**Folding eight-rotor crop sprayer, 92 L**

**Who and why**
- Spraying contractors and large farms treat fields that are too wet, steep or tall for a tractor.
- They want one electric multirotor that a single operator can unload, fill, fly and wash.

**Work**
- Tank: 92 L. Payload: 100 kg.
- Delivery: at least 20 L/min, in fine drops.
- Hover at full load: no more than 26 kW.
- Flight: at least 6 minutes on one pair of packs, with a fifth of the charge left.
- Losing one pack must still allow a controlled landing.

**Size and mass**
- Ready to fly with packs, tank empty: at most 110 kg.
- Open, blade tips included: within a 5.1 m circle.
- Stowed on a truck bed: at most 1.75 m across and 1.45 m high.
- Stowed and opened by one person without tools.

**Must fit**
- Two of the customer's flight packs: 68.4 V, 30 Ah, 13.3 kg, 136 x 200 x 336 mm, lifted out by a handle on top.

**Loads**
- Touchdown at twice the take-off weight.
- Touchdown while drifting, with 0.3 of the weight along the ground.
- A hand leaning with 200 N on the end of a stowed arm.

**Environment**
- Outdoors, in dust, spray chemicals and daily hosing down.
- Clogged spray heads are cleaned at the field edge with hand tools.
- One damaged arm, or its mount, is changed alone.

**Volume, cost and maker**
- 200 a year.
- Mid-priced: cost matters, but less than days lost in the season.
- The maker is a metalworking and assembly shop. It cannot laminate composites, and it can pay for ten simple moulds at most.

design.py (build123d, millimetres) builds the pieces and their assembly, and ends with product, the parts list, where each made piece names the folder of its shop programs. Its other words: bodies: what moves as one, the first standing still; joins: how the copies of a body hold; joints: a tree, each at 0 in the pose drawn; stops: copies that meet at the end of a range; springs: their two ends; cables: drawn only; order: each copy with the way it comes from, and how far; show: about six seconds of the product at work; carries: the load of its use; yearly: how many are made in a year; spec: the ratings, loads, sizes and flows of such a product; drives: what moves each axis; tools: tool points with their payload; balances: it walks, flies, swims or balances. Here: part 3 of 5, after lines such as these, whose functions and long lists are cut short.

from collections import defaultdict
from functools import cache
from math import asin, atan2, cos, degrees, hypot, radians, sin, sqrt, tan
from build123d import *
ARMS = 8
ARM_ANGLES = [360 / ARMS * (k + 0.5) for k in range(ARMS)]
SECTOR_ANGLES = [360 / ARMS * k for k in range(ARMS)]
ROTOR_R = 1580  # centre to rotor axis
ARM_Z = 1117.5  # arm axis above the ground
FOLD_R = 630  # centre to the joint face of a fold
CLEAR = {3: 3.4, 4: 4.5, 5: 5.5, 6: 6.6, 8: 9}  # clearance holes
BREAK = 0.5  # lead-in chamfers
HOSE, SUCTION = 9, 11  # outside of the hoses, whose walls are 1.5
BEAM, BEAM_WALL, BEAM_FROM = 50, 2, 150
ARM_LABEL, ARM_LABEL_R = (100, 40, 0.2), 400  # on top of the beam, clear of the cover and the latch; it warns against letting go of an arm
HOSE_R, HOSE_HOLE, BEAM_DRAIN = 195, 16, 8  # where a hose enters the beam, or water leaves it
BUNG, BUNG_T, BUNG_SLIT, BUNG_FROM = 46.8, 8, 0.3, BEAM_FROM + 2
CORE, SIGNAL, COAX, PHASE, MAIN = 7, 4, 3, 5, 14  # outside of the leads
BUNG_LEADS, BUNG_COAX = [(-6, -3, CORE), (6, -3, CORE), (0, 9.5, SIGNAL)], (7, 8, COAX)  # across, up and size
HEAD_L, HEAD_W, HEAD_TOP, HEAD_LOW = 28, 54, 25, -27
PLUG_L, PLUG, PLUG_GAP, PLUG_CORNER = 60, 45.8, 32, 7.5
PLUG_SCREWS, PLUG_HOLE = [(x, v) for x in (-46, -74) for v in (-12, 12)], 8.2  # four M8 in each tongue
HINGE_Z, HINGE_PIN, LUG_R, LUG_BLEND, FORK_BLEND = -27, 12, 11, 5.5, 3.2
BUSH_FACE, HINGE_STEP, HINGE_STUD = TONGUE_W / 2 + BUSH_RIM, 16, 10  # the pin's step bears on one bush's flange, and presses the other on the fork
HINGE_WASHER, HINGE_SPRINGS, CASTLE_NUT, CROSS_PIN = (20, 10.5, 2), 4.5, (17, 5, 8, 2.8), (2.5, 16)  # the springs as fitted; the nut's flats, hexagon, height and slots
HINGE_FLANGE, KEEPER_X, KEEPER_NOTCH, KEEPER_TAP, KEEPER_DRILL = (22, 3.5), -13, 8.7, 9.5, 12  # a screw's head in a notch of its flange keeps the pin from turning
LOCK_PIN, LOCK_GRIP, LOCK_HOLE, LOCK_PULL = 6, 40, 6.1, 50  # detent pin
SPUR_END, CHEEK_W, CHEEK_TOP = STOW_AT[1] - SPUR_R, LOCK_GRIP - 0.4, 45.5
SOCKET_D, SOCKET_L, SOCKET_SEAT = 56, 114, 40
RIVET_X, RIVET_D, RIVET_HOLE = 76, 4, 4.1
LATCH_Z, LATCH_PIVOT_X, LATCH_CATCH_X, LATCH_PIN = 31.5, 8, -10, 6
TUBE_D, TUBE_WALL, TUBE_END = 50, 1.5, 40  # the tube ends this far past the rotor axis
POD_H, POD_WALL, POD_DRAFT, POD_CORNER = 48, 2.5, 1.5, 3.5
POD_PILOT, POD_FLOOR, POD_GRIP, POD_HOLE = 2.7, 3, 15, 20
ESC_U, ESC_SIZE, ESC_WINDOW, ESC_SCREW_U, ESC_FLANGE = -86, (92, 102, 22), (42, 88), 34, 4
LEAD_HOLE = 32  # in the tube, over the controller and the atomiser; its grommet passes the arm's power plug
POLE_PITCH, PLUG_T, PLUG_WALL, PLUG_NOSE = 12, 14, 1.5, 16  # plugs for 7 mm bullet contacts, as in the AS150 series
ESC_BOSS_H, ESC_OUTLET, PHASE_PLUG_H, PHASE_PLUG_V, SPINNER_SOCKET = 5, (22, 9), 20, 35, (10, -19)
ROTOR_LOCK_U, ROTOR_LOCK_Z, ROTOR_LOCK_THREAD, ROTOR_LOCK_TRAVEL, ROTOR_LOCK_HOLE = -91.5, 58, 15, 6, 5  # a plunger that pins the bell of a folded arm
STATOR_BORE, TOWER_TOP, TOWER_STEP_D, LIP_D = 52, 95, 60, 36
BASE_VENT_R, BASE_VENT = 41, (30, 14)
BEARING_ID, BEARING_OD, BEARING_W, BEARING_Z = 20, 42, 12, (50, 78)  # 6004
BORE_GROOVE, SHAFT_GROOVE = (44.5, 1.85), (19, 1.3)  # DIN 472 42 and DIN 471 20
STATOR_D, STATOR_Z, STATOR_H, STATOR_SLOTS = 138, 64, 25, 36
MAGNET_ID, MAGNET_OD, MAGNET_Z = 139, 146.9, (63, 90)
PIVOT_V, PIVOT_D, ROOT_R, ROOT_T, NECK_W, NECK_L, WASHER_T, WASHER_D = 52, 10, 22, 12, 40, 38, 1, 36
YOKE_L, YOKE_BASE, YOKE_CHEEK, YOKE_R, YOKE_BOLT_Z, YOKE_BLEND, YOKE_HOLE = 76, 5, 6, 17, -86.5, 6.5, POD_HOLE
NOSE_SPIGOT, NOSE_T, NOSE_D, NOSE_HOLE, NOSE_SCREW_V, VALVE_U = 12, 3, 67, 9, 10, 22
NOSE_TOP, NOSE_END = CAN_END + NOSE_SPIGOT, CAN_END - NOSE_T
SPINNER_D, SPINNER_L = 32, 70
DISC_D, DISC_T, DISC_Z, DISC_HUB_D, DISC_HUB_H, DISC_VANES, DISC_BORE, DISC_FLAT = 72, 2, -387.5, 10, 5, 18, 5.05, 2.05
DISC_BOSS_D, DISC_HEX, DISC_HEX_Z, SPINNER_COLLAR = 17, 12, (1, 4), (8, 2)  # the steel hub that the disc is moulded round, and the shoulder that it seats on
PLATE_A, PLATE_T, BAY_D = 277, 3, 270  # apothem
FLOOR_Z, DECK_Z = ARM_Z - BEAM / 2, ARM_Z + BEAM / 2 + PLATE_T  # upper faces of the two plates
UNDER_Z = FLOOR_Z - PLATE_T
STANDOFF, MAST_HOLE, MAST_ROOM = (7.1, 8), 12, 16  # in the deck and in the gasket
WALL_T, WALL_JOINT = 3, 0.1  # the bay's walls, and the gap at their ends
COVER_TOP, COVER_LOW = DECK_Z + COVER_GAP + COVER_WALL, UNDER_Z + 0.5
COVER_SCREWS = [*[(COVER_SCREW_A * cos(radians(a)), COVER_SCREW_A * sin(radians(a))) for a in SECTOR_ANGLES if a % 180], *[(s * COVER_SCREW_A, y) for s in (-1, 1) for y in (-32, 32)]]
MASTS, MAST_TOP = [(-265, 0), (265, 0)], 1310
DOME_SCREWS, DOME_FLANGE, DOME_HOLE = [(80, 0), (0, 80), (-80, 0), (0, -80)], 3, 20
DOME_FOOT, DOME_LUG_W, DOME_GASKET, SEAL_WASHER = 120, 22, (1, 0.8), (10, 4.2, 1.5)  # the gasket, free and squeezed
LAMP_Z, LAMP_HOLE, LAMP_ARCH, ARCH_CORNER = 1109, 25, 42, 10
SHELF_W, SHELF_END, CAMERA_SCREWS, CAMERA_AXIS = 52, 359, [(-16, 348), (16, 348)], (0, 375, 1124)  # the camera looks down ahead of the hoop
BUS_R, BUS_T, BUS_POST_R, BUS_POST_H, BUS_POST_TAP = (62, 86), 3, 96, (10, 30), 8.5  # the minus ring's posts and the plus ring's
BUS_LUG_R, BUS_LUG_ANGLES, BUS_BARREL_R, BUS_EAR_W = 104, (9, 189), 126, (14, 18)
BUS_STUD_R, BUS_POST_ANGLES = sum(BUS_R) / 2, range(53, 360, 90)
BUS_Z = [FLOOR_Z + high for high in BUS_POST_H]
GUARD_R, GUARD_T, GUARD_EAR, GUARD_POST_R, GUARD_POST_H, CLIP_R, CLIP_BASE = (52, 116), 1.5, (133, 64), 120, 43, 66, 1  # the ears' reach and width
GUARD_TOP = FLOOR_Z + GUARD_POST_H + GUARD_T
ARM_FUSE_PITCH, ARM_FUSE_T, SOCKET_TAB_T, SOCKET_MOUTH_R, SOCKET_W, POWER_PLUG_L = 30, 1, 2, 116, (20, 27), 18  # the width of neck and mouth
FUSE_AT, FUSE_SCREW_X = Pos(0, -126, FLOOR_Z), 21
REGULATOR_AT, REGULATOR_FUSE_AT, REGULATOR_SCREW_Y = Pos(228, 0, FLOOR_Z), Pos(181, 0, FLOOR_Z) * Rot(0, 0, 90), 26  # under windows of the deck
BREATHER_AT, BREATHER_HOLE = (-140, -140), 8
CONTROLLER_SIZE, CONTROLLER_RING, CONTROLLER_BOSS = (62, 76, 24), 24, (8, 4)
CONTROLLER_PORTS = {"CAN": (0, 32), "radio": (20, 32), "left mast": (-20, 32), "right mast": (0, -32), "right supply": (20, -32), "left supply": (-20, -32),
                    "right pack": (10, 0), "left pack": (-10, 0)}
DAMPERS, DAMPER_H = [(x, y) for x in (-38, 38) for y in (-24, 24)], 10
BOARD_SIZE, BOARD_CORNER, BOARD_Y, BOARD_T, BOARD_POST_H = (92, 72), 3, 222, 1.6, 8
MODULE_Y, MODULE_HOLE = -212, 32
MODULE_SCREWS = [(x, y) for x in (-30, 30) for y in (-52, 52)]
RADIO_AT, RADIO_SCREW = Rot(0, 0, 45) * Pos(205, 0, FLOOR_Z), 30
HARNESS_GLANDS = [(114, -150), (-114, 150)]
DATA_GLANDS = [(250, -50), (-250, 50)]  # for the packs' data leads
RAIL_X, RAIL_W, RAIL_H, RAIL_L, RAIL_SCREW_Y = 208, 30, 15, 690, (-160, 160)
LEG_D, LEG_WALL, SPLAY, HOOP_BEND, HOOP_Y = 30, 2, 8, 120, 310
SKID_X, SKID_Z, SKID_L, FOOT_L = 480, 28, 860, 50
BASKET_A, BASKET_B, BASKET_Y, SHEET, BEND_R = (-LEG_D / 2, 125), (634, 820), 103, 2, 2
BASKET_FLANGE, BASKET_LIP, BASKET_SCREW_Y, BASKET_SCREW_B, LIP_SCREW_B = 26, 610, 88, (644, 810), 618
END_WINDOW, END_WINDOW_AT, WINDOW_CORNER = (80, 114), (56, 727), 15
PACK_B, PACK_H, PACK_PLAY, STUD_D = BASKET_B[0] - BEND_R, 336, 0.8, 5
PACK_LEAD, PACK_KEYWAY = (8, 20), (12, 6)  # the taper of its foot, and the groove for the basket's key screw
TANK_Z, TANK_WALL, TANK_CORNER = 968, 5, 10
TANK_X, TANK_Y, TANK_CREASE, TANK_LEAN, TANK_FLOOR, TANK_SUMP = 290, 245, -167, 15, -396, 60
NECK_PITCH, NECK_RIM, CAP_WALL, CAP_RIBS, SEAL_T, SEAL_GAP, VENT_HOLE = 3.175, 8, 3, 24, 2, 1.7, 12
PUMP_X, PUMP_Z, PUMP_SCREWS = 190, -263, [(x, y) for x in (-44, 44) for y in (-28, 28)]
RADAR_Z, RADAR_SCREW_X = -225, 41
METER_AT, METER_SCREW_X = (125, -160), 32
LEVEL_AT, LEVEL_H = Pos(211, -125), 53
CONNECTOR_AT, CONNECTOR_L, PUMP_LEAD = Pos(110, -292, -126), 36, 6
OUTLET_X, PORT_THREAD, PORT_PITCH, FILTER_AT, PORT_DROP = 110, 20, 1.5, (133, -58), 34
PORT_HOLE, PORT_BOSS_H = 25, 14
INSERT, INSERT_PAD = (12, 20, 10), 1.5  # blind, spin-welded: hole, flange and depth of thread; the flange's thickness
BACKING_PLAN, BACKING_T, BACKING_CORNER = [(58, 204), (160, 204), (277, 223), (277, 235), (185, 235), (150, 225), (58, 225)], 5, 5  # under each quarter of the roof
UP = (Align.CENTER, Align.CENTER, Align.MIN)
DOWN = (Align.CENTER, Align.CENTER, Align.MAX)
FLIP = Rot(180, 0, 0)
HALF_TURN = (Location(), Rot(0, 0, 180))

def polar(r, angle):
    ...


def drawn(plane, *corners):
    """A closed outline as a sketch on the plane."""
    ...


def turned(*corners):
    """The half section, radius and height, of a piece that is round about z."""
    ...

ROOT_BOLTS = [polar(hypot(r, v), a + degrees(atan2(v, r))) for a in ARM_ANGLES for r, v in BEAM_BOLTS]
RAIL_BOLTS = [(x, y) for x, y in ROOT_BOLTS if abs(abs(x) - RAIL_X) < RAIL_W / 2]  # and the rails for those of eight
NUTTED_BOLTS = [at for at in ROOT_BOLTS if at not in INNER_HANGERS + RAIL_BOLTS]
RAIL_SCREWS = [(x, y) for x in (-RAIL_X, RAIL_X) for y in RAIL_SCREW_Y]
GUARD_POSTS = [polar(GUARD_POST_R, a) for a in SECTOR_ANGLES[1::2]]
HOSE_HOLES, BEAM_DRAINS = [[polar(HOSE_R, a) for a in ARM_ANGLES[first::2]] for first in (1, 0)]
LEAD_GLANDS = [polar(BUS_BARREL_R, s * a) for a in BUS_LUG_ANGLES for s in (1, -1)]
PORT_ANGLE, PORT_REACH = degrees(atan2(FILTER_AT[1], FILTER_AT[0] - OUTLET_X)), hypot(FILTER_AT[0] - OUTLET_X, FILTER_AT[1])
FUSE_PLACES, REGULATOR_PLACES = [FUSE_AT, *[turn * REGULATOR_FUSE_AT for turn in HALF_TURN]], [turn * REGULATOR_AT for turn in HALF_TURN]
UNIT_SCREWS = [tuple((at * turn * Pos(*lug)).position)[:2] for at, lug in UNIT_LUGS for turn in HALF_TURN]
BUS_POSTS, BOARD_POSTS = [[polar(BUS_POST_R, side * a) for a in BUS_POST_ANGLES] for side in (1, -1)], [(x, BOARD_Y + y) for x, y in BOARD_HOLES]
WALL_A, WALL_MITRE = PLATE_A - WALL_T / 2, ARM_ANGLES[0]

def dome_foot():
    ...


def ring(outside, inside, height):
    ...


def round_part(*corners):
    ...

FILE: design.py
@cache
def make_castle_nut():
    """DIN 937, M10 x 1."""
    flats, hexagon_h, high, slot = CASTLE_NUT
    with BuildPart() as nut:
        add(hexagon(flats, 0, high, HINGE_STUD))
        with Locations((0, 0, hexagon_h)), PolarLocations(0, 3, 30):
            Box(2 * flats, slot, high, align=UP, mode=Mode.SUBTRACT)
    return nut.part


def make_cross_pin():
    return ring(CROSS_PIN[0], CROSS_PIN[0] - 1, CROSS_PIN[1])


def make_blind_rivet():
    r, grip = RIVET_D / 2, (SOCKET_D - TUBE_D) / 2 + TUBE_WALL + 0.25
    return round_part((1, 1.3), (2.5, 1.2), (4, 0.3), (4, 0), (r, 0), (r, -grip), (3, -grip), (3, -grip - 1.5), (r, -grip - 3), (1, -grip - 3))


@cache
def make_insert():
    """A stainless thread in a closed polyethylene body. Its flange is spin-welded to the tank, whose outside lies on z = 0, so no joint leads to the liquid."""
    hole, flange, deep = INSERT
    r, floor = hole / 2 - 0.2, INSERT_PAD - deep
    return round_part((0, floor), (2.5, floor), (2.5, INSERT_PAD), (flange / 2, INSERT_PAD), (flange / 2, 0), (r, 0), (r, floor - 2), (r - 1, floor - 3), (0, floor - 3))


@cache
def make_e_clip(groove, outside, thick):
    with BuildPart() as clip:
        add(ring(outside, groove, thick))
        Box(0.86 * groove, outside, 3, align=(Align.CENTER, Align.MAX, Align.CENTER), mode=Mode.SUBTRACT)
    return clip.part


LOCK_EYE, LOCK_RING = 7.25, (25, 1.5)


@cache
def make_lock_pin():
    """Detent pin; its shoulder's underside lies on z = 0, and a sprung ball keeps it in."""
    r = LOCK_PIN / 2
    with BuildPart() as pin:
        revolve(turned((0, 10), (r - 0.5, 10), (r, 9.5), (r, 2), (5, 2), (5, 0), (r, 0), (r, -LOCK_GRIP - 6), (r - 1, -LOCK_GRIP - 7), (0, -LOCK_GRIP - 7)), Axis.Z)
        with Locations((-4.75, 0, 2), (4.75, 0, 2)):
            Box(6, 12, 8, align=UP, mode=Mode.SUBTRACT)
        with Locations((0, 0, LOCK_EYE)):
            Cylinder(1.25, 12, rotation=(0, 90, 0), mode=Mode.SUBTRACT)
        with Locations(Pos(r, 0, -LOCK_GRIP - 1.5) * Rot(0, 90, 0)):
            Hole(1.4, 1.25)
            Sphere(1.25, align=DOWN)
    return pin.part


@cache
def make_lock_ring():
    middle = (LOCK_RING[0] - LOCK_RING[1]) / 2
    with BuildPart() as pull:
        with Locations(Pos(0, 0, LOCK_EYE + middle) * Rot(90, 0, 0)):
            Torus(middle, LOCK_RING[1] / 2)
    return pull.part


@cache
def make_shaft_circlip():
    """DIN 471, 20 x 1.2; it thins toward its lugs."""
    inner, lug, back, gap, wide, hole = SHAFT_GROOVE[0] / 2, 4, 2.6, 3.6, 4, 2
    across = (gap + wide) / 2
    with BuildPart() as clip:
        with BuildSketch() as flat:
            with Locations((0, 0.2 * back)):
                Circle(inner + 0.8 * back)
            with Locations((-across, -0.6 * inner), (across, -0.6 * inner)):
                Rectangle(wide, inner + lug, align=(Align.CENTER, Align.MAX))
            Circle(inner + lug, mode=Mode.INTERSECT)
            Circle(inner, mode=Mode.SUBTRACT)
            Rectangle(gap, inner + 2 * lug, align=(Align.CENTER, Align.MAX), mode=Mode.SUBTRACT)
            fillet(flat.vertices(), 0.15 * back)
            with Locations(*[(s * across, -sqrt((inner + lug - hole) ** 2 - across**2)) for s in (-1, 1)]):
                Circle(hole / 2, mode=Mode.SUBTRACT)
        extrude(amount=1.2)
    return clip.part


@cache
def make_bore_circlip():
    """DIN 472, 42 x 1.75."""
    outer, lug, back, gap, hole = BORE_GROOVE[0] / 2, 5.9, 4.1, 7.1, 2.5
    reach, across = outer - lug + hole, gap / 2 + hole
    turn = asin(across / reach)
    with BuildPart() as clip:
        with BuildSketch() as flat:
            Circle(outer + back)
            with Locations((0, -0.2 * back)):
                Circle(outer - 0.8 * back, mode=Mode.SUBTRACT)
            with Locations(Rot(0, 0, degrees(turn)) * Pos(-gap / 4, -outer)):
                Rectangle(2 * hole + gap / 2, 2 * lug)
            mirror(about=Plane.YZ)
            Circle(outer, mode=Mode.INTERSECT)
            Rectangle(gap, 2 * outer, align=(Align.CENTER, Align.MAX), mode=Mode.SUBTRACT)
            fillet(flat.vertices(), 0.2 * back)
            with Locations(*[(s * across, -reach * cos(turn)) for s in (-1, 1)]):
                Circle(hole / 2, mode=Mode.SUBTRACT)
        extrude(amount=1.75)
    return clip.part


def make_bearing_inner():
    return ring(27, BEARING_ID, BEARING_W)


def make_bearing_outer():
    """With its balls and seals."""
    r = BEARING_OD / 2
    return round_part((r, 0), (r, BEARING_W), (r - 3.5, BEARING_W), (r - 3.5, BEARING_W - 0.3), (13.6, BEARING_W - 0.3), (13.6, 0.3), (r - 3.5, 0.3), (r - 3.5, 0))


def make_washer(outside, bore, thick):
    return ring(outside, bore, thick)


def make_blade_washer():
    return ring(WASHER_D, PIVOT_D + 0.2, WASHER_T)


def make_disc_spring():
    """DIN 2093 B 20, drawn free; the bolt's nut is run up until it is flat and eased by 60 degrees, which leaves 650 N whatever the stack measures."""
    return round_part((10, 0), (10, 0.8), (5.1, 1.35), (5.1, 0.55))


def make_clinch_stud():
    """Its head lies flush with the sheet's far face, on z = 0."""
    r = STUD_D / 2
    return round_part((0, 0), (r, 0), (r, 11.4), (r - 0.6, 12), (0, 12))


def make_clinch_nut(d, body, high, shank, deep):
    return round_part((d / 2, high), (body / 2, high), (body / 2, 0), (shank / 2, 0), (shank / 2, -deep), (d / 2, -deep))


def make_standoff():
    return ring(STANDOFF[0], 4, STANDOFF[1])


def make_thin_nut():
    return hexagon(13, 0, 4, 8)


@cache
def hexagon(flats, low, high, bore):
    with BuildPart() as prism:
        with BuildSketch(Plane.XY.offset(low)):
            RegularPolygon(flats / 2, 6, major_radius=False)
            Circle(bore / 2, mode=Mode.SUBTRACT)
        extrude(amount=high - low)
    return prism.part


@cache
def make_gland(bore):
    """M20 with its sealing ring on z = 0; the dome nut's seal grips the cable."""
    with BuildPart() as gland:
        revolve(turned((7.5, -11), (10, -11), (10, 0), (12.5, 0), (12.5, 1), (10.6, 1), (10.6, 7.5), (12, 7.5), (12, 19), (10.5, 24), (8.2, 27), (bore / 2, 27), (bore / 2, 6.5), (7.5, 6.5)), Axis.Z)
        add([hexagon(25, 1, 6.5, 20), hexagon(25, 7.5, 17, 20)])
    return gland.part


def make_gland_nut():
    return hexagon(26, 0, 6, 20)


@cache
def make_data_gland():
    """M12 with its sealing ring on z = 0."""
    with BuildPart() as gland:
        revolve(turned((4, -8), (6, -8), (6, 0), (7.5, 0), (7.5, 1), (6.2, 1), (6.2, 6), (7.4, 6), (7.4, 16), (5, 21), (SIGNAL / 2, 21), (SIGNAL / 2, 5), (4, 5)), Axis.Z)
        add([hexagon(15, 1, 5, 12), hexagon(15, 6, 13, 12)])
    return gland.part


def make_data_gland_nut():
    return hexagon(18, 0, 5, 12)


@cache
def make_lead_clip():
    """Self-adhesive; the lead is pressed in between its jaws, along x."""
    with BuildPart() as clip:
        Box(12, 12, CLIP_BASE, align=UP)
        with BuildSketch(Plane.YZ):
            with Locations((0, CLIP_BASE + SIGNAL / 2)):
                Circle(SIGNAL / 2 + CLIP_BASE)
                Circle(SIGNAL / 2, mode=Mode.SUBTRACT)
                Rectangle(0.7 * SIGNAL, SIGNAL, align=(Align.CENTER, Align.MIN), mode=Mode.SUBTRACT)
        extrude(amount=4, both=True)
    return clip.part


def grommet(hole, panel):
    r = hole / 2
    return round_part((r - 2, 2), (r + 2, 2), (r + 2.5, 1.5), (r + 2.5, 0), (r, 0), (r, -panel), (r + 1, -panel), (r - 0.5, -panel - 2), (r - 2, -panel - 2), (r - 2.5, -panel - 1.5), (r - 2.5, 1.5))


def make_breather():
    return round_part((0, 0), (10, 0), (10, 0.4), (0, 0.4))


@cache
def make_arm_label():
    with BuildPart() as sticker:
        Box(*ARM_LABEL, align=UP)
    return sticker.part

def make_hose_grommet():
    return grommet(HOSE_HOLE, PLATE_T + BEAM_WALL)


def make_yoke_grommet():
    return grommet(POD_HOLE, POD_WALL + YOKE_BASE)


def make_blind_grommet():
    r = POD_HOLE / 2
    return round_part((0, 1.5), (12.5, 1.5), (12.5, 0), (r, 0), (r, -POD_WALL), (r + 1, -POD_WALL), (r, -POD_WALL - 1.5), (r - 2, -POD_WALL - 1.5), (r - 2, 0), (0, 0))


@cache
def make_lead_grommet():
    """Follows the arm tube's wall; origin on the tube's axis."""
    r, outside, inside = LEAD_HOLE / 2, TUBE_D / 2, TUBE_D / 2 - TUBE_WALL
    with BuildPart() as grommet_part:
        for reach, low, high in ((r + 2, outside, outside + 1.5), (r, inside, outside), (r + 0.7, inside - 1.5, inside)):
            with BuildPart(mode=Mode.PRIVATE) as layer:
                Cylinder(reach, TUBE_D, align=DOWN)
                Cylinder(high, TUBE_D, rotation=(0, 90, 0), mode=Mode.INTERSECT)
                Cylinder(low, TUBE_D, rotation=(0, 90, 0), mode=Mode.SUBTRACT)
            add(layer.part)
        Hole(r - 2)
    return grommet_part.part


@cache
def make_rotor_lock():
    """M8 x 1; its hexagon's underside lies on z = 0."""
    with BuildPart() as body:
        revolve(turned((2.05, 0), (4, 0), (4, BREAK - ROTOR_LOCK_THREAD), (4 - BREAK, -ROTOR_LOCK_THREAD), (2.05, -ROTOR_LOCK_THREAD)), Axis.Z)
        add(hexagon(10, 0, 4, 4.1))
    return body.part


def make_rotor_lock_pin():
    """Its spring holds it back, so that it cannot fall in during flight; pushed in and turned, it stays. It bears 150 N, and a stowed rotor asks 21 N at the most."""
    low = 4 + ROTOR_LOCK_TRAVEL
    return round_part((0, -ROTOR_LOCK_THREAD), (1.5, -ROTOR_LOCK_THREAD), (2, BREAK - ROTOR_LOCK_THREAD), (2, low), (5, low), (5, low + 3), (7, low + 5), (7, low + 9), (6, low + 10), (0, low + 10))


BUS_STUD = 10


@cache
def make_busbar_post(high):
    """Insulating standoff: a stud below, a thread above."""
    with BuildPart() as post:
        with BuildSketch():
            RegularPolygon(5, 6, major_radius=False)
        extrude(amount=high)
        Cylinder(2, BUS_STUD, align=DOWN)
        with Locations((0, 0, high)):
            Hole(2, BUS_POST_TAP)
    return post.part


def make_board_post():
    return hexagon(5.5, 0, BOARD_POST_H, 3)


def make_damper():
    return round_part((0, -4), (1.5, -4), (1.5, 0), (5, 0), (4, DAMPER_H / 2), (5, DAMPER_H), (1.5, DAMPER_H), (1.5, DAMPER_H + 8), (0, DAMPER_H + 8))


# ================================================================ bought units
@cache
def make_stator():
    """36 wound teeth on an aluminium spider; the three phases end in the block underneath."""
    with BuildPart() as stator:
        with BuildSketch(Plane.XY.offset(STATOR_Z)):
            Circle(STATOR_D / 2)
            with PolarLocations(STATOR_D / 2, STATOR_SLOTS):
                Rectangle(5, 3, mode=Mode.SUBTRACT)
            Circle(47, mode=Mode.SUBTRACT)
            Circle(TOWER_STEP_D / 2)
            with PolarLocations(38, 6, 30):
                Rectangle(20, 4)
            Circle(STATOR_BORE / 2, mode=Mode.SUBTRACT)
        extrude(amount=STATOR_H)
        low, top = STATOR_Z - 5, STATOR_Z + STATOR_H + 5
        revolve(turned((55, low), (63, low), (66, low + 3), (66, top - 3), (63, top), (55, top), (52, top - 3), (52, low + 3)), Axis.Z)
        with Locations((0, BASE_VENT_R + 2, STATOR_Z)):
            Box(22, 12, 10)
    return stator.part


def make_magnet_ring():
    return ring(MAGNET_OD, MAGNET_ID, MAGNET_Z[1] - MAGNET_Z[0])


def plug_outline(poles, inset=0):
    with BuildSketch() as outline:
        SlotCenterToCenter((poles - 1) * POLE_PITCH, PLUG_T - 2 * inset)
    return outline.sketch


def keyed_nose(poles, grip=0):
    """A plug's nose: 2 of wall round each contact, and one corner squared off as its key."""
    with BuildSketch() as nose:
        add(plug_outline(poles, PLUG_WALL - grip))
        with Locations(((poles - 1) * POLE_PITCH / 2, 0)):
            Rectangle(PLUG_T / 2 - PLUG_WALL + grip, PLUG_T / 2 - PLUG_WALL + grip, align=(Align.MIN, Align.MIN))
    return nose.sketch


def bullet_plug(poles, long):
    """Its shoulder lies on z = 0, and its nose points to -z."""
    with BuildPart() as plug:
        extrude(plug_outline(poles), long)
        extrude(keyed_nose(poles, 0.02), -PLUG_NOSE)
    return plug.part


@cache
def make_phase_plug():
    """Its contacts are clipped in once the leads have passed the motor's base."""
    return bullet_plug(3, PHASE_PLUG_H)


@cache
def make_speed_controller():
    """Potted, with its fins in the rotor's wash. Its feed and signal leads are potted in; their outlet and its sealed sockets stand through the tray's window.
    Its seat lies on z = 0."""
    long, wide, high = ESC_SIZE
    with BuildPart() as esc:
        with BuildSketch():
            RectangleRounded(long, wide, 8)
        extrude(amount=high)
        chamfer(esc.edges().group_by(Axis.Z)[-1], 3)
        with Locations((0, 0, high)), GridLocations(0, 9, 1, 7):
            Box(2 * long, 5, 8, align=DOWN, mode=Mode.SUBTRACT)
        with BuildSketch():
            RectangleRounded(ESC_WINDOW[0] - 0.6, ESC_WINDOW[1] - 0.6, 6)
        extrude(amount=-ESC_BOSS_H)
        extrude(FLIP * Pos(0, PHASE_PLUG_V, ESC_BOSS_H) * keyed_nose(3), PLUG_NOSE, dir=(0, 0, 1), mode=Mode.SUBTRACT)
        for spot, d in (((0, 0), ESC_OUTLET[0]), (SPINNER_SOCKET, 10)):
            with Locations(FLIP * Pos(*spot, ESC_BOSS_H)):
                Cylinder(d / 2, ESC_OUTLET[1], align=UP)
        with Locations((-ESC_SCREW_U, 0, high), (ESC_SCREW_U, 0, high)):
            CounterBoreHole(1.9, 4.5, high - ESC_FLANGE)
    return esc.part


@cache
def make_spinner_case():
    """Sealed atomiser motor with its driver; its face lies on z = 0."""
    with BuildPart() as case:
        Cylinder(SPINNER_D / 2, SPINNER_L, align=UP)
        chamfer(case.edges().group_by(Axis.Z)[-1], 2)
        Cylinder(3.05, SPINNER_L - 12, align=UP, mode=Mode.SUBTRACT)
        with Locations((0, -NOSE_SCREW_V), (0, NOSE_SCREW_V)):
            Cylinder(1.5, 6, align=UP, mode=Mode.SUBTRACT)
    return case.part


@cache
def make_spinner_shaft():
    seat, end = DISC_Z + DISC_HUB_H - NOSE_TOP, DISC_Z - NOSE_TOP
    collar, thick = SPINNER_COLLAR[0] / 2, SPINNER_COLLAR[1]
    with BuildPart() as shaft:
        revolve(turned((0, SPINNER_L - 12.05), (3, SPINNER_L - 12.05), (3, seat + thick), (collar, seat + thick), (collar, seat), (2.5, seat), (2.5, end - 5), (0, end - 5)), Axis.Z)
        with Locations((DISC_FLAT - 0.03, 0, seat)):
            Box(4, 6, 2 * DISC_HUB_H + 1, align=(Align.MIN, Align.CENTER, Align.MAX), mode=Mode.SUBTRACT)
    return shaft.part


VALVE_STUD, VALVE_H = 8, 40


@cache
def make_drip_valve():
    """Opens at 0.3 bar, so that the disc stays dry when the pump stops."""
    with BuildPart() as valve:
        revolve(turned((2.5, -VALVE_STUD), (4, -VALVE_STUD), (4, 32), (5.5, 32), (5.5, VALVE_H), (2.5, VALVE_H)), Axis.Z)
        add(hexagon(10, 0, 26, 6))
    return valve.part


@cache
def make_whip_antenna():
    """Radio antenna on its tube clip; origin on the arm's axis."""
    with BuildPart() as whip:
        revolve(turned((0, -28), (8, -28), (5.5, -48), (5, -124), (3.5, -128), (3.5, -199), (2, -201), (0, -201)), Axis.Z)
        with BuildSketch(Plane.YZ):
            Circle(TUBE_D / 2 + 4)
            Circle(TUBE_D / 2, mode=Mode.SUBTRACT)
        extrude(amount=9, both=True)
    return whip.part


MAST_STUD, LAMP_DEPTH = 16, 6


def make_mast():
    top = MAST_TOP - COVER_TOP
    return round_part((0, -MAST_STUD), (4, -MAST_STUD), (4, 0), (14, 0), (14, 14), (12, 16), (12, 52), (4.5, 52), (3.5, top - 3), (2, top), (0, top))


@cache
def make_dome_radar():
    with BuildPart() as dome:
        revolve(turned((0, -6), (8, -6), (8, 0), (DOME_FOOT / 2, 0), (DOME_FOOT / 2, 7), (52, 10), (52, 29), (62.5, 29), (55, 124), (0, 124)), Axis.Z)
        fillet(dome.edges().filter_by(GeomType.CIRCLE).group_by(Axis.Z)[-1], 6)
        extrude(dome_foot(), DOME_FLANGE)
        for plane in (Plane.XZ, Plane.YZ):  # ribs from the neck to the lugs
            extrude(drawn(plane, (-72, DOME_FLANGE), (72, DOME_FLANGE), (51, 20), (-51, 20)), 1.5, both=True)
    return dome.part


def make_lamp_body():
    """Snaps into the bay's wall, whose outside lies on z = 0, and seals under its rim."""
    r = LAMP_HOLE / 2 - 0.05
    return round_part((0, 2), (15.5, 2), (15.5, 4.5), (18, 4.5), (19, 0), (r, 0), (r, -WALL_T), (r + 0.5, -WALL_T), (r - 0.5, -LAMP_DEPTH), (0, -LAMP_DEPTH))


def make_lamp_lens():
    return round_part((0, 2), (15.5, 2), (15.5, 4.5), (10, 6), (0, 6.5))


@cache
def make_camera_yoke():
    """Gimbal with its tilt motor; origin on the tilt axis."""
    back, low = CAMERA_SCREWS[0][1] - CAMERA_AXIS[1], FLOOR_Z - CAMERA_AXIS[2]
    with BuildPart() as yoke:
        with BuildSketch(Plane.YZ):
            Circle(12)
            Polygon((back - 10, low), (back + 10, low), (8, -8), (-8, 8), (back - 10, low + 12), align=None)
        extrude(amount=24, both=True)
        with Locations((0, 0, low + 7)):
            Box(34.4, 100, 100, align=UP, mode=Mode.SUBTRACT)
        Cylinder(4.05, 44, rotation=(0, 90, 0), mode=Mode.SUBTRACT)
        with Locations(*[(x, back, low) for x, _ in CAMERA_SCREWS]):
            Cylinder(1.5, 6, align=UP, mode=Mode.SUBTRACT)
    return yoke.part


@cache
def make_camera_head():
    with BuildPart() as head:
        Cylinder(16, 34, rotation=(0, 90, 0))
        fillet(head.edges().filter_by(GeomType.CIRCLE), 4)
        Cylinder(4, 43.8, rotation=(0, 90, 0))
        with Locations(Rot(-90, 0, 0)):
            Cylinder(9, 22, align=UP)
            with Locations((0, 0, 22)):
                Hole(6.5, 1.5)
    return head.part


def lugged_box(size, corner, lugs, hole, lug_t):
    """An electronics case standing on z = 0, with screw lugs."""
    with BuildPart() as case:
        with BuildSketch():
            RectangleRounded(*size[:2], corner)
        extrude(amount=size[2])
        chamfer(case.edges().group_by(Axis.Z)[-1], 1.5)
        with BuildSketch():
            for x, y in lugs:
                SlotCenterPoint((x / 2, y / 2), (x, y), 3 * hole)
        extrude(amount=lug_t)
        with Locations(*lugs):
            Hole(hole / 2)
    return case.part


@cache
def make_flight_controller():
    """Its sockets stand on top: a ring of eight for the speed controllers, and eight that are keyed unlike each other."""
    with BuildPart() as unit:
        add(lugged_box(CONTROLLER_SIZE, 4, DAMPERS, CLEAR[3], 3))
        with Locations(*[(x, y, CONTROLLER_SIZE[2]) for x, y in [*[polar(CONTROLLER_RING, a) for a in ARM_ANGLES], *CONTROLLER_PORTS.values()]]):
            Cylinder(CONTROLLER_BOSS[0] / 2, CONTROLLER_BOSS[1], align=UP)
    return unit.part


@cache
def make_power_module():
    """Hangs under the frame; its terminal boss stands through the plate, and two capped service sockets look aft."""
    with BuildPart() as unit:
        add(lugged_box((94, 88, 17), 10, MODULE_SCREWS, CLEAR[3], 3))
        Cylinder(MODULE_HOLE / 2 - 0.5, 8, align=DOWN)
        with Locations((-6, 44, 7), (6, 44, 7)):
            Cylinder(4, 12, rotation=(90, 0, 0))
    return unit.part


@cache
def make_radio():
    return lugged_box((40, 48, 16), 3, [(0, -RADIO_SCREW), (0, RADIO_SCREW)], CLEAR[3], 3)


@cache
def make_fuse_holder():
    return lugged_box((30, 16, 12), 3, [(-FUSE_SCREW_X, 0), (FUSE_SCREW_X, 0)], CLEAR[3], 3)


@cache
def make_regulator():
    return lugged_box((36, 40, 14), 3, [(0, -REGULATOR_SCREW_Y), (0, REGULATOR_SCREW_Y)], CLEAR[3], 3)


PLUG_Z, SOCKET_STUD = ARM_Z + BUNG_LEADS[0][1], 9
SOCKET_TOP, FUSE_STUD_R = BUS_Z[1] + BUS_T - PLUG_Z, BUS_STUD_R + ARM_FUSE_PITCH


@cache
def make_power_socket():
    """Two poles in a nylon body: the minus pole's tab is bolted to its ring, and the plus pole's stud takes the arm's fuse.
    x is the distance from the aircraft's centre."""
    low, back = BUS_Z[0] - PLUG_Z, BUS_R[1] + 0.2
    with BuildPart() as socket:
        with Locations((back, 0, low)):
            Box(SOCKET_MOUTH_R - back, SOCKET_W[0], SOCKET_TOP - low, align=(Align.MIN, Align.CENTER, Align.MIN))
        with Locations((SOCKET_MOUTH_R, 0, low)):
            Box(PLUG_NOSE + 3, SOCKET_W[1], SOCKET_TOP - low, align=(Align.MAX, Align.CENTER, Align.MIN))
        with BuildSketch(Plane.XY.offset(low + BUS_T)):
            SlotCenterPoint((back, 0), (BUS_STUD_R, 0), 14)
            with Locations((BUS_STUD_R, 0)):
                Circle(CLEAR[5] / 2, mode=Mode.SUBTRACT)
        extrude(amount=SOCKET_TAB_T)
        with Locations((FUSE_STUD_R, 0, SOCKET_TOP)):
            Cylinder(STUD_D / 2, SOCKET_STUD, align=UP)
        extrude(Plane.YZ.offset(SOCKET_MOUTH_R) * keyed_nose(2), -PLUG_NOSE, mode=Mode.SUBTRACT)
    return socket.part


@cache
def make_arm_fuse():
    with BuildPart() as fuse:
        with BuildSketch():
            RectangleRounded(ARM_FUSE_PITCH + 12, 12, 2)
            with Locations((-ARM_FUSE_PITCH / 2, 0), (ARM_FUSE_PITCH / 2, 0)):
                Circle(CLEAR[5] / 2, mode=Mode.SUBTRACT)
        extrude(amount=ARM_FUSE_T)
        Box(16, 12, 7, align=UP)
    return fuse.part


@cache
def make_power_plug():
    """It passes the fold's bore and the pod's grommet on its leads."""
    return bullet_plug(2, POWER_PLUG_L)


@cache
def make_cable_lug():
    reach = BUS_BARREL_R - BUS_LUG_R
    with BuildPart() as lug:
        with BuildSketch():
            SlotCenterPoint((reach / 2, 0), (0, 0), 16)
        extrude(amount=3)
        with Locations((reach, 0)):
            Cylinder(MAIN / 2, 16, align=DOWN)
        Hole(3.2)
    return lug.part


PACK_PLUG_AT, PACK_POLES, PACK_POLE_D = (-32, 0, PACK_B + 289), [(6, -16), (6, 16)], 14
PACK_LEDGE, PACK_DATA_AT, PACK_DATA = (34, 70, 6), (-1, 0), (4, 12, 10)  # the blade with the four data contacts stands off centre, and keys the plug


@cache
def make_battery():
    """In a leg's frame. The sprung catches on its ends hook under the top edges of the basket's windows."""
    back, front, end, top = BASKET_A[0] + SHEET + PACK_PLAY, BASKET_A[1] - PACK_PLAY, BASKET_Y - SHEET - PACK_PLAY, PACK_B + PACK_H
    middle, sill = (back + front) / 2, END_WINDOW_AT[1] + END_WINDOW[1] / 2 - 0.1  # the barbs' tops are shallow wedges that take up the play
    with BuildPart() as pack:
        with BuildSketch(Plane.XY.offset(PACK_B)):
            with Locations((middle, 0)):
                RectangleRounded(front - back - 11, 2 * end, 8)
                RectangleRounded(front - back, 2 * (BASKET_Y - BASKET_FLANGE - 2), 3)
        extrude(amount=PACK_H - 50)
        with BuildSketch(Plane.XY.offset(PACK_B)):  # the tapered foot finds the basket
            with Locations((middle, 0)):
                Rectangle(front - back - 2 * PACK_LEAD[0], 2 * (end - PACK_LEAD[0]))
        extrude(amount=PACK_H, taper=-degrees(atan2(*PACK_LEAD)), mode=Mode.INTERSECT)
        with Locations((back, 0, PACK_B)):
            Box(2 * PACK_KEYWAY[1], PACK_KEYWAY[0], BASKET_B[1] - PACK_B, align=UP, mode=Mode.SUBTRACT)
        with BuildSketch(Plane.XY.offset(top - 50)):  # the lid, with its handle
            with Locations((middle - 3, 0)):
                RectangleRounded(front - back - 10, 2 * end - 6, 10)
        extrude(amount=50)
        with BuildSketch(Plane.XY.offset(top)):
            with Locations((middle - 30, 0), (middle + 24, 0)):
                RectangleRounded(30, 130, 8)
        extrude(amount=-32, mode=Mode.SUBTRACT)
        with Locations((middle, 0, top - 23)):
            Box(60, 110, 18, mode=Mode.SUBTRACT)
        with BuildSketch(Plane.XZ.offset(end), Plane.XZ.offset(-end)):  # seams of the catches and their buttons
            with Locations((END_WINDOW_AT[0], top - 170)):
                Rectangle(52, 210)
                Rectangle(48, 206, mode=Mode.SUBTRACT)
            with Locations((END_WINDOW_AT[0], top - 90)):
                Rectangle(48, 2)
        extrude(amount=1.5, both=True, mode=Mode.SUBTRACT)
        for side in (-1, 1):
            barb = drawn(Plane.YZ.offset(END_WINDOW_AT[0]), (side * (end - 1), sill), (side * BASKET_Y, sill), (side * end, sill - 14), (side * (end - 1), sill - 14))
            extrude(barb, 15, both=True)
        with Locations(PACK_PLUG_AT):  # the ledge with the two poles and the data contacts
            with Locations((14, 0)):
                Box(*PACK_LEDGE, align=DOWN)
            with Locations(PACK_DATA_AT):
                Box(*PACK_DATA, align=UP)
            with Locations(*PACK_POLES):
                Cylinder(PACK_POLE_D / 2, 16, align=UP)
    return pack.part


@cache
def make_battery_plug():
    """A rocker on each end hooks under the pack's ledge; pinching both frees it."""
    end, under = PACK_LEDGE[1] / 2, -PACK_LEDGE[2] - 0.1
    rocker = [(end, 14), (end + 1, 14), (end + 1, under), (end - 0.7, under), (end + 1, under - 4), (end + 3, under - 4), (end + 3, 18), (end + 5, 34), (end + 3, 34), (end + 1, 17), (end, 17)]
    with BuildPart() as plug:
        extrude(drawn(Plane.XZ, (-18, 0), (18, 0), (18, 40), (-10, 40), (-18, 32)), end, both=True)
        for side in (-1, 1):
            extrude(drawn(Plane.YZ.offset(PACK_POLES[0][0]), *[(side * y, z) for y, z in rocker[::side]]), 7, both=True)
        with Locations(*PACK_POLES):
            Cylinder(PACK_POLE_D / 2 + 0.05, 16, align=UP, mode=Mode.SUBTRACT)
        with Locations(PACK_DATA_AT):
            Box(*[size + 0.2 for size in PACK_DATA], align=UP, mode=Mode.SUBTRACT)
    return plug.part


def hose_tail(hose, length):
    """A port whose union nut grips the hose; it stands on z = 0."""
    r = hose / 2
    return round_part((r - 1.5, 0), (r + 0.5, 0), (r + 0.5, length - 8), (r + 2, length - 8), (r + 2, length), (r - 1.5, length))


PUMP_PORT = (92, -58, 32)  # across, down the face and off it
PUMP_BARB = 22


@cache
def make_pump():
    """Twin-channel pump: each side of its head draws from below and delivers upward. Its plate lies on z = 0."""
    x, y, z = PUMP_PORT
    with BuildPart() as pump:
        with BuildSketch():
            RectangleRounded(112, 84, 6)
            with Locations(*PUMP_SCREWS):
                Circle(CLEAR[5] / 2, mode=Mode.SUBTRACT)
        extrude(amount=3)
        with Locations((0, -14, z)):
            Cylinder(27.5, 132, rotation=(90, 0, 0))
        with Locations((0, -5, 0)):
            Box(36, 70, 14, align=UP)
        with Locations((0, y - 2, z)):
            Box(126, 32, 44)
        with Locations((0, y + 35, z)):  # the bracket's band
            Cylinder(29.5, 34, rotation=(90, 0, 0))
        add(Pos(0, y + 15, z) * Rot(-90, 0, 0) * ring(60, 53, 1.5), mode=Mode.SUBTRACT)  # the seam between motor and head
        with Locations((0, y, z)):
            Cylinder(8, 2 * x + 14, rotation=(0, 90, 0))
        add([Pos(0, y, z) * Rot(0, turn, 0) * hexagon(19, 63, 78, 10) for turn in (-90, 90)])
        for hose, turn in ((SUCTION, 90), (HOSE, -90)):
            add([Pos(side * x, y, z) * Rot(turn, 0, 0) * hose_tail(hose, PUMP_BARB) for side in (-1, 1)])
    return pump.part


def make_pump_connector():
    """A sealed six-pole pair in the pump's lead, with its coupling nut; the 68 V lead and the hub board's lead both enter its top."""
    r, end = PUMP_LEAD / 2, CONNECTOR_L
    return round_part((r, 0), (4.5, 0), (5.5, 10), (6.5, 10), (6.5, 20), (5.5, 20), (5.5, 21), (7.5, 21), (7.5, end), (r, end))


@cache
def make_tank_radar():
    with BuildPart() as radar:
        with BuildSketch():
            RectangleRounded(100, 50, 6)
            with Locations((-RADAR_SCREW_X, 0), (RADAR_SCREW_X, 0)):
                Circle(CLEAR[5] / 2, mode=Mode.SUBTRACT)
        extrude(amount=3)
        with BuildSketch():
            with Locations((0, -10)):
                RectangleRounded(71, 71, 5)
        extrude(amount=26)
        chamfer(radar.edges().group_by(Axis.Z)[-1], 2)
        with Locations((0, -50, 13)):
            Cylinder(6, 18, rotation=(90, 0, 0))
        with Locations((-28, -45, 0), (28, -45, 0)):  # the bosses of its case
            Cylinder(4, 22, align=UP)
    return radar.part


METER_PORT = (12, 42, 11)


@cache
def make_flow_meter():
    x, y, z = METER_PORT
    with BuildPart() as meter:
        add(lugged_box((48, 52, 20), 4, [(-METER_SCREW_X, 0), (METER_SCREW_X, 0)], CLEAR[5], 3))
        add([Pos(side * x, 0, z) * Rot(turn, 0, 0) * hose_tail(HOSE, y) for side in (-1, 1) for turn in (-90, 90)])
        with Locations((-x, 0, z), (x, 0, z)):
            Cylinder(3, 2 * y, rotation=(90, 0, 0), mode=Mode.SUBTRACT)
    return meter.part


def make_port_boss():
    """Its flange is spin-welded to the tank, whose outside lies on z = 0."""
    r, spigot = PORT_THREAD / 2, PORT_HOLE / 2 - 0.2
    return round_part((r, PORT_BOSS_H), (14, PORT_BOSS_H), (14, 3), (18, 3), (18, 0), (spigot, 0), (spigot, -TANK_WALL), (r, -TANK_WALL))


def make_level_sensor():
    """Looks down at the liquid, and is short enough to come out under the frame."""
    r, end = PORT_THREAD / 2, -PORT_BOSS_H - TANK_WALL
    return round_part((0, LEVEL_H), (r, LEVEL_H), (r + 1, LEVEL_H - 1), (r + 1, 40), (r, 40), (r, 4), (r + 3, 4), (r + 3, 0), (r, 0), (r, end), (r - 2, end - 2), (0, end - 2))


ELBOW_PORT, ELBOW_BORE = 24, 12


@cache
def make_outlet_elbow():
    """Screws into a boss on the tank's floor, which lies on z = 0; its port points along x."""
    seat = -PORT_BOSS_H
    with BuildPart() as elbow:
        revolve(turned((0, 5), (PORT_THREAD / 2, 5), (PORT_THREAD / 2, seat), (13, seat), (13, seat - 5), (11, seat - 5), (11, -PORT_DROP - 11), (0, -PORT_DROP - 11)), Axis.Z)
        with Locations(Pos(0, 0, -PORT_DROP) * Rot(0, 90, 0)):
            Cylinder(9, ELBOW_PORT + 10, align=UP)
            Cylinder(ELBOW_BORE / 2, ELBOW_PORT + 10, align=UP, mode=Mode.SUBTRACT)
        with Locations((0, 0, 5)):
            Hole(ELBOW_BORE / 2 + 0.5, PORT_DROP + 12)
    return elbow.part


FILTER_TEE = (28, -42)  # the barbs' reach, and their place off the filter's axis
FILTER_SEAT = -35


@cache
def make_filter_head():
    """Origin on its axis, at the height of the ports."""
    with BuildPart() as head:
        revolve(turned((0, 20), (27, 20), (29, 18), (29, -23), (34.5, -23), (34.5, FILTER_SEAT), (0, FILTER_SEAT)), Axis.Z)
        with Locations((0, 0, FILTER_SEAT)), PolarLocations(34, 12):  # the collar's grip
            Cylinder(2, -23 - FILTER_SEAT, align=UP)
        with Locations(Rot(0, 0, PORT_ANGLE + 180) * Rot(0, 90, 0)):
            Cylinder(12, PORT_REACH - ELBOW_PORT, align=UP)
            with Locations((0, 0, PORT_REACH - ELBOW_PORT)):
                Hole(9, 11)
                Hole(ELBOW_BORE / 2, PORT_REACH - ELBOW_PORT - 12)
        with Locations(Rot(90, 0, 0)):
            Cylinder(10, 8 - FILTER_TEE[1], align=UP)
            Cylinder(4, -FILTER_TEE[1], align=UP, mode=Mode.SUBTRACT)
        add([Pos(0, FILTER_TEE[1]) * Rot(0, turn, 0) * hose_tail(SUCTION, FILTER_TEE[0]) for turn in (-90, 90)])
        with Locations(Pos(0, FILTER_TEE[1]) * Rot(0, 90, 0)):
            Cylinder(SUCTION / 2 - 1.5, 2 * FILTER_TEE[0], mode=Mode.SUBTRACT)
        with Locations((0, 0, FILTER_SEAT)):
            Cylinder(26, 10, align=UP, mode=Mode.SUBTRACT)
            Cylinder(21, 42, align=UP, mode=Mode.SUBTRACT)
    return head.part


def make_filter_bowl():
    """With its mesh sleeve."""
    return round_part((23, 9), (26, 9), (26, 0), (34.5, 0), (34.5, -9), (27.5, -14), (27.5, -69), (25.5, -71), (0, -71), (0, -68), (14, -68), (14, 5), (15, 5), (15, -68), (23, -68))


def make_vent_valve():
    r = VENT_HOLE / 2
    return round_part((0, 11), (6, 10), (11, 6), (13, 0), (r, 0), (r, -8), (3, -8), (3, 5), (0, 5))


# ================================================================ where every copy stands, and the order of assembly
places, bodies = defaultdict(list), defaultdict(list, frame=[])
order, joins, joints, stops, springs, drives, cables = [], [], [], [], [], [], []
ABOVE, BELOW, OUTWARD, INWARD, LEFT, RIGHT = (0, 0, 1), (0, 0, -1), (1, 0, 0), (-1, 0, 0), (0, 1, 0), (0, -1, 0)
WORLD = Location()


def spot(frame, *point):
    return [round(v, 3) for v in (frame * Pos(*point)).position]


def way(frame, direction):
    return [round(v, 5) for v in (frame * Pos(*direction)).position - frame.position]


def moves(frame, *legs):
    return [way(frame, leg) for leg in legs]


def place(piece, at, body="frame"):
    places[piece].append(at)
    bodies[body].append(name := f"{piece}-{len(places[piece])}")
    return name


def put(steps, names, frame=WORLD, come=None, travel=0):
    steps.append({"put": list(names), **({"from": way(frame, come), "travel": travel} if come else {})})
    return names


def fit(steps, piece, spots, come=ABOVE, travel=40, body="frame", join=None):
    """Copies of a piece at the spots, each brought in along its own direction come; join: what it is joined to, and how."""
    names = []
    for at in spots if isinstance(spots, list) else [spots]:
        names.append(place(piece, at, body))
        if len(names) > 1 and steps[-1].get("from") == way(at, come):
            steps[-1]["put"].append(names[-1])
        else:
            put(steps, names[-1:], at, come if steps else None, travel)
        if join:
            joins.append([names[-1], *join])
    return names if isinstance(spots, list) else names[0]


def bring(steps, name, group, frame, come, travel):
    """What was built aside comes in as one."""
    steps.append({"group": name, "steps": group})
    put(steps, ["@" + name], frame, come, travel)


def hinge(name, on, frame, axis, **more):
    joints.append({"name": name, "type": "hinge", "on": on, "moves": name, "at": spot(frame, 0, 0, 0), "axis": way(frame, axis), **more})


def at_each(frame, spots, z=0, turn=WORLD):
    return [frame * Pos(x, y, z) * turn for x, y in spots]


def cable(d, finish, *runs):
    """Each run: a body, a frame and points in that frame."""
    points = [(body, Vector(spot(frame, *p))) for body, frame, *run in runs for p in run]
    ahead = lambda k: ((points[k + 1][1] - points[k][1]).normalized() if k + 1 < len(points) else Vector()) + ((points[k][1] - points[k - 1][1]).normalized() if k else Vector())
    cables.append({"d": d, "finish": finish, "through": [[body, list(p), [round(v, 3) for v in ahead(k).normalized()]] for k, (body, p) in enumerate(points)]})


ROOTS = [Rot(0, 0, a) * Pos(0, 0, ARM_Z) for a in ARM_ANGLES]
FOLDS = [root * Pos(FOLD_R, 0, 0) for root in ROOTS]
UPRIGHT = [k % 2 == 1 for k in range(ARMS)]  # these pods carry an upper rotor and an atomiser
PODS = [root * Pos(ROTOR_R, 0, 0) * (WORLD if up else FLIP) for root, up in zip(ROOTS, UPRIGHT)]
WHIP_ARMS = (4, 7)
TANK = Pos(0, 0, TANK_Z)
LEGS = [turn * Pos(SKID_X, 0, SKID_Z) * Rot(0, -SPLAY, 0) for turn in HALF_TURN]
TO_LEFT, TO_RIGHT, TO_OUT, TO_IN = Rot(-90, 0, 0), Rot(90, 0, 0), Rot(0, 90, 0), Rot(0, -90, 0)  # turn z to +y, -y, +x and -x


def build_bus(steps):
    """Each ring stands on its own posts, and every joint is bolted."""
    spokes = [Rot(0, 0, a) for a in ARM_ANGLES]
    for pole, side, z, posts in zip(("Minus", "Plus"), (1, -1), BUS_Z, BUS_POSTS):
        group, ears = [], [Rot(0, 0, side * a) * Pos(BUS_LUG_R, 0, z) for a in BUS_LUG_ANGLES]
        fit(steps, f"{pole} post", at_each(WORLD, posts, FLOOR_Z))
        fit(steps, "Post nut", at_each(WORLD, posts, UNDER_Z, FLIP))
        bar = fit(group, "Busbar", Pos(0, 0, z + BUS_T / 2) * (WORLD if side > 0 else FLIP))
        fit(group, "Lug nut", [at * FLIP for at in ears], travel=10, join=(bar, "press"))
        fit(group, "Bus stud", [at * Pos(BUS_STUD_R, 0, z) for at in spokes], BELOW, 15, join=(bar, "press"))
        bring(steps, f"{pole.lower()} ring", group, WORLD, ABOVE, 60)
        fit(steps, "Busbar screw", at_each(WORLD, posts, z + BUS_T))
        fit(steps, "Cable lug", [at * Pos(0, 0, BUS_T) for at in ears])
        fit(steps, "Lug screw", [at * Pos(0, 0, BUS_T + 3) for at in ears])
        if side > 0:
            sockets = fit(steps, "Power socket", [at * Pos(0, 0, PLUG_Z) for at in spokes])
            fit(steps, "Bus nut", [at * Pos(BUS_STUD_R, 0, z + BUS_T + SOCKET_TAB_T) for at in spokes])
    top = BUS_Z[1] + BUS_T
    fit(steps, "Arm fuse", [at * Pos(BUS_STUD_R + ARM_FUSE_PITCH / 2, 0, top) for at in spokes])
    fit(steps, "Bus nut", [at * Pos(r, 0, top + ARM_FUSE_T) for at in spokes for r in (BUS_STUD_R, FUSE_STUD_R)])
    for socket, at in zip(sockets, spokes):
        fit(steps, "Power plug", at * Pos(0, 0, PLUG_Z) * Plane.YZ.offset(SOCKET_MOUTH_R).location, travel=20, join=(socket, "press"))  # held by its sprung contacts
    fit(steps, "Guard post", at_each(WORLD, GUARD_POSTS, FLOOR_Z))
    fit(steps, "Post nut", at_each(WORLD, GUARD_POSTS, UNDER_Z, FLIP))
    guard = fit(steps, "Bus guard", Pos(0, 0, GUARD_TOP - GUARD_T), travel=20)
    fit(steps, "Busbar screw", at_each(WORLD, GUARD_POSTS, GUARD_TOP), travel=15)
    fit(steps, "Lead clip", [at * Pos(CLIP_R, 0, GUARD_TOP) for at in spokes], travel=10, join=(guard, "glue"))

def build_centre(steps):
    floor = fit(steps, "Bottom plate", Pos(0, 0, UNDER_Z))
    fit(steps, "Frame rail", [turn * Pos(RAIL_X, 0, UNDER_Z) for turn in HALF_TURN], BELOW)
    fit(steps, "Rail screw", at_each(WORLD, RAIL_SCREWS, FLOOR_Z), travel=20)
    fit(steps, "Breather", Pos(*BREATHER_AT, FLOOR_Z), travel=10, join=(floor, "glue"))
    for piece, nut, spots in (("Gland", "Gland nut", LEAD_GLANDS), ("Harness gland", "Gland nut", HARNESS_GLANDS), ("Data gland", "Data gland nut", DATA_GLANDS)):
        fit(steps, piece, at_each(WORLD, spots, UNDER_Z, FLIP), travel=20)
        fit(steps, nut, at_each(WORLD, spots, FLOOR_Z), travel=15)
    fit(steps, "Power module", Pos(0, MODULE_Y, UNDER_Z) * FLIP)
    fit(steps, "Electronics screw", at_each(Pos(0, MODULE_Y), MODULE_SCREWS, UNDER_Z - 3, FLIP))
    fit(steps, "Fuse holder", FUSE_PLACES[0])
    fit(steps, "Regulator fuse", FUSE_PLACES[1:])
    fit(steps, "Flight regulator", REGULATOR_PLACES)
    fit(steps, "Radio", RADIO_AT)
    fit(steps, "Electronics screw", at_each(WORLD, UNIT_SCREWS, FLOOR_Z + 3))
    fit(steps, "Damper", at_each(WORLD, DAMPERS, FLOOR_Z))
    fit(steps, "Flight controller", Pos(0, 0, FLOOR_Z + DAMPER_H))
    fit(steps, "Damper nut", at_each(WORLD, DAMPERS, FLOOR_Z + DAMPER_H + 3))
    build_bus(steps)
    board = []
    fit(board, "Hub board", Pos(0, BOARD_Y, FLOOR_Z + BOARD_POST_H))
    fit(board, "Board post", at_each(WORLD, BOARD_POSTS, FLOOR_Z), BELOW)
    fit(board, "Electronics screw", at_each(WORLD, BOARD_POSTS, FLOOR_Z + BOARD_POST_H + BOARD_T))
    bring(steps, "board", board, WORLD, ABOVE, 40)
    fit(steps, "Electronics screw", at_each(WORLD, BOARD_POSTS, UNDER_Z, FLIP))
    beams, catches = [], []
    for k, (root, fold) in enumerate(zip(ROOTS, FOLDS), 1):
        group = []
        beams.append(beam := fit(group, "Root beam", root))
        fit(group, "Knuckle", fold, OUTWARD, PLUG_L + 5)
        fit(group, "Plug screw", [at for face in (WORLD, FLIP) for at in at_each(fold * face, PLUG_SCREWS, BEAM / 2)], travel=15)
        catch = fold * Pos(LATCH_CATCH_X, CHEEK_W / 2, LATCH_Z) * TO_LEFT
        catches.append(fit(group, "Catch pin", catch, travel=CHEEK_W + 10))
        fit(group, "Catch nut", catch * Pos(0, 0, -CHEEK_W) * FLIP, travel=15)
        fit(group, "Keeper screw", fold * Pos(KEEPER_X, HEAD_W / 2, HINGE_Z) * TO_LEFT, travel=15)
        fit(group, "Antenna bung" if k - 1 in WHIP_ARMS else "Beam bung", root * Pos(BUNG_FROM, 0) * TO_OUT * Rot(0, 0, 90), BELOW, 15, join=(beam, "press"))
        fit(group, "Arm label", root * Pos(ARM_LABEL_R, 0, BEAM / 2), travel=10, join=(beam, "glue"))
        bring(steps, f"root {k}", group, WORLD, ABOVE, 60)
    for a in SECTOR_ANGLES:
        group, side = [], Rot(0, 0, a)
        wall = fit(group, "Lamp wall" if a == 180 else "Bay wall", side * Pos(0, WALL_A, ARM_Z), join=(floor, "glue"))
        fit(group, "Wall seal", side * Pos(0, WALL_A - WALL_T / 2, FLOOR_Z) * TO_RIGHT, travel=10, join=(wall, "glue"))
        bring(steps, wall.lower(), group, WORLD, ABOVE, 60)
    bezel = Pos(0, -PLATE_A, LAMP_Z) * TO_RIGHT
    lamp = put(steps, [place("Lamp", bezel), place("Lamp lens", bezel)], bezel, ABOVE, 15)
    joins.append([lamp[0], "Lamp wall-1", "snap"])
    fit(steps, "Beam sleeve", at_each(WORLD, ROOT_BOLTS, FLOOR_Z + BEAM_WALL), travel=55)
    group = []
    deck = fit(group, "Top plate", Pos(0, 0, DECK_Z - PLATE_T))
    fit(group, "Cover standoff", at_each(WORLD, COVER_SCREWS, DECK_Z - PLATE_T), BELOW, 15, join=(deck, "press"))  # clinched, as are the studs and lug nuts
    bring(steps, "deck", group, WORLD, ABOVE, 40)  # nothing is bonded to beams or deck; a line of non-setting sealant crosses each beam's faces at the wall
    fit(steps, "Root bolt", at_each(WORLD, NUTTED_BOLTS, DECK_Z), travel=70)
    fit(steps, "Rail bolt", at_each(WORLD, RAIL_BOLTS, DECK_Z), travel=80)
    fit(steps, "Root nut", at_each(WORLD, NUTTED_BOLTS, UNDER_Z, FLIP), travel=15)
    for grommet_copy, beam in zip(fit(steps, "Hose grommet", at_each(WORLD, HOSE_HOLES, UNDER_Z, FLIP), travel=15), beams[1::2]):
        joins.append([grommet_copy, beam, "snap"])
    gimbal = Pos(*CAMERA_AXIS)
    unit = put(steps, [place("Camera yoke", gimbal), place("Camera head", gimbal, "camera")], WORLD, ABOVE, 50)
    fit(steps, "Camera screw", at_each(WORLD, CAMERA_SCREWS, UNDER_Z, FLIP))
    hinge("camera", "frame", gimbal, OUTWARD, range=[-90, 20])
    drives.append({"joint": "camera", "by": unit, "rated": 0.05, "peak": 0.1, "speed": 90})
    return catches


def through_drain(steps, name, group, sx, sy):
    """A backing bar goes in by the drain's mouth, at a slant, and is swung up under the roof about its inner end."""
    (x, y), slant, drop = BACKING_PLAN[0], 20, 60
    down = Vector(0, -sy * sin(radians(slant)), -cos(radians(slant)))
    across = (sx * (12 - x), sy * ((-TANK_FLOOR - drop) * tan(radians(slant)) - y - 15), -drop)
    steps.append({"group": name, "steps": group})
    steps.append({"put": ["@" + name], "turn": {"at": spot(TANK, sx * x, sy * y, -TANK_WALL), "axis": way(WORLD, Vector(sx, 0, 0).cross(down)), "angle": 90},
                  "path": moves(WORLD, across, down * -TANK_FLOOR)})
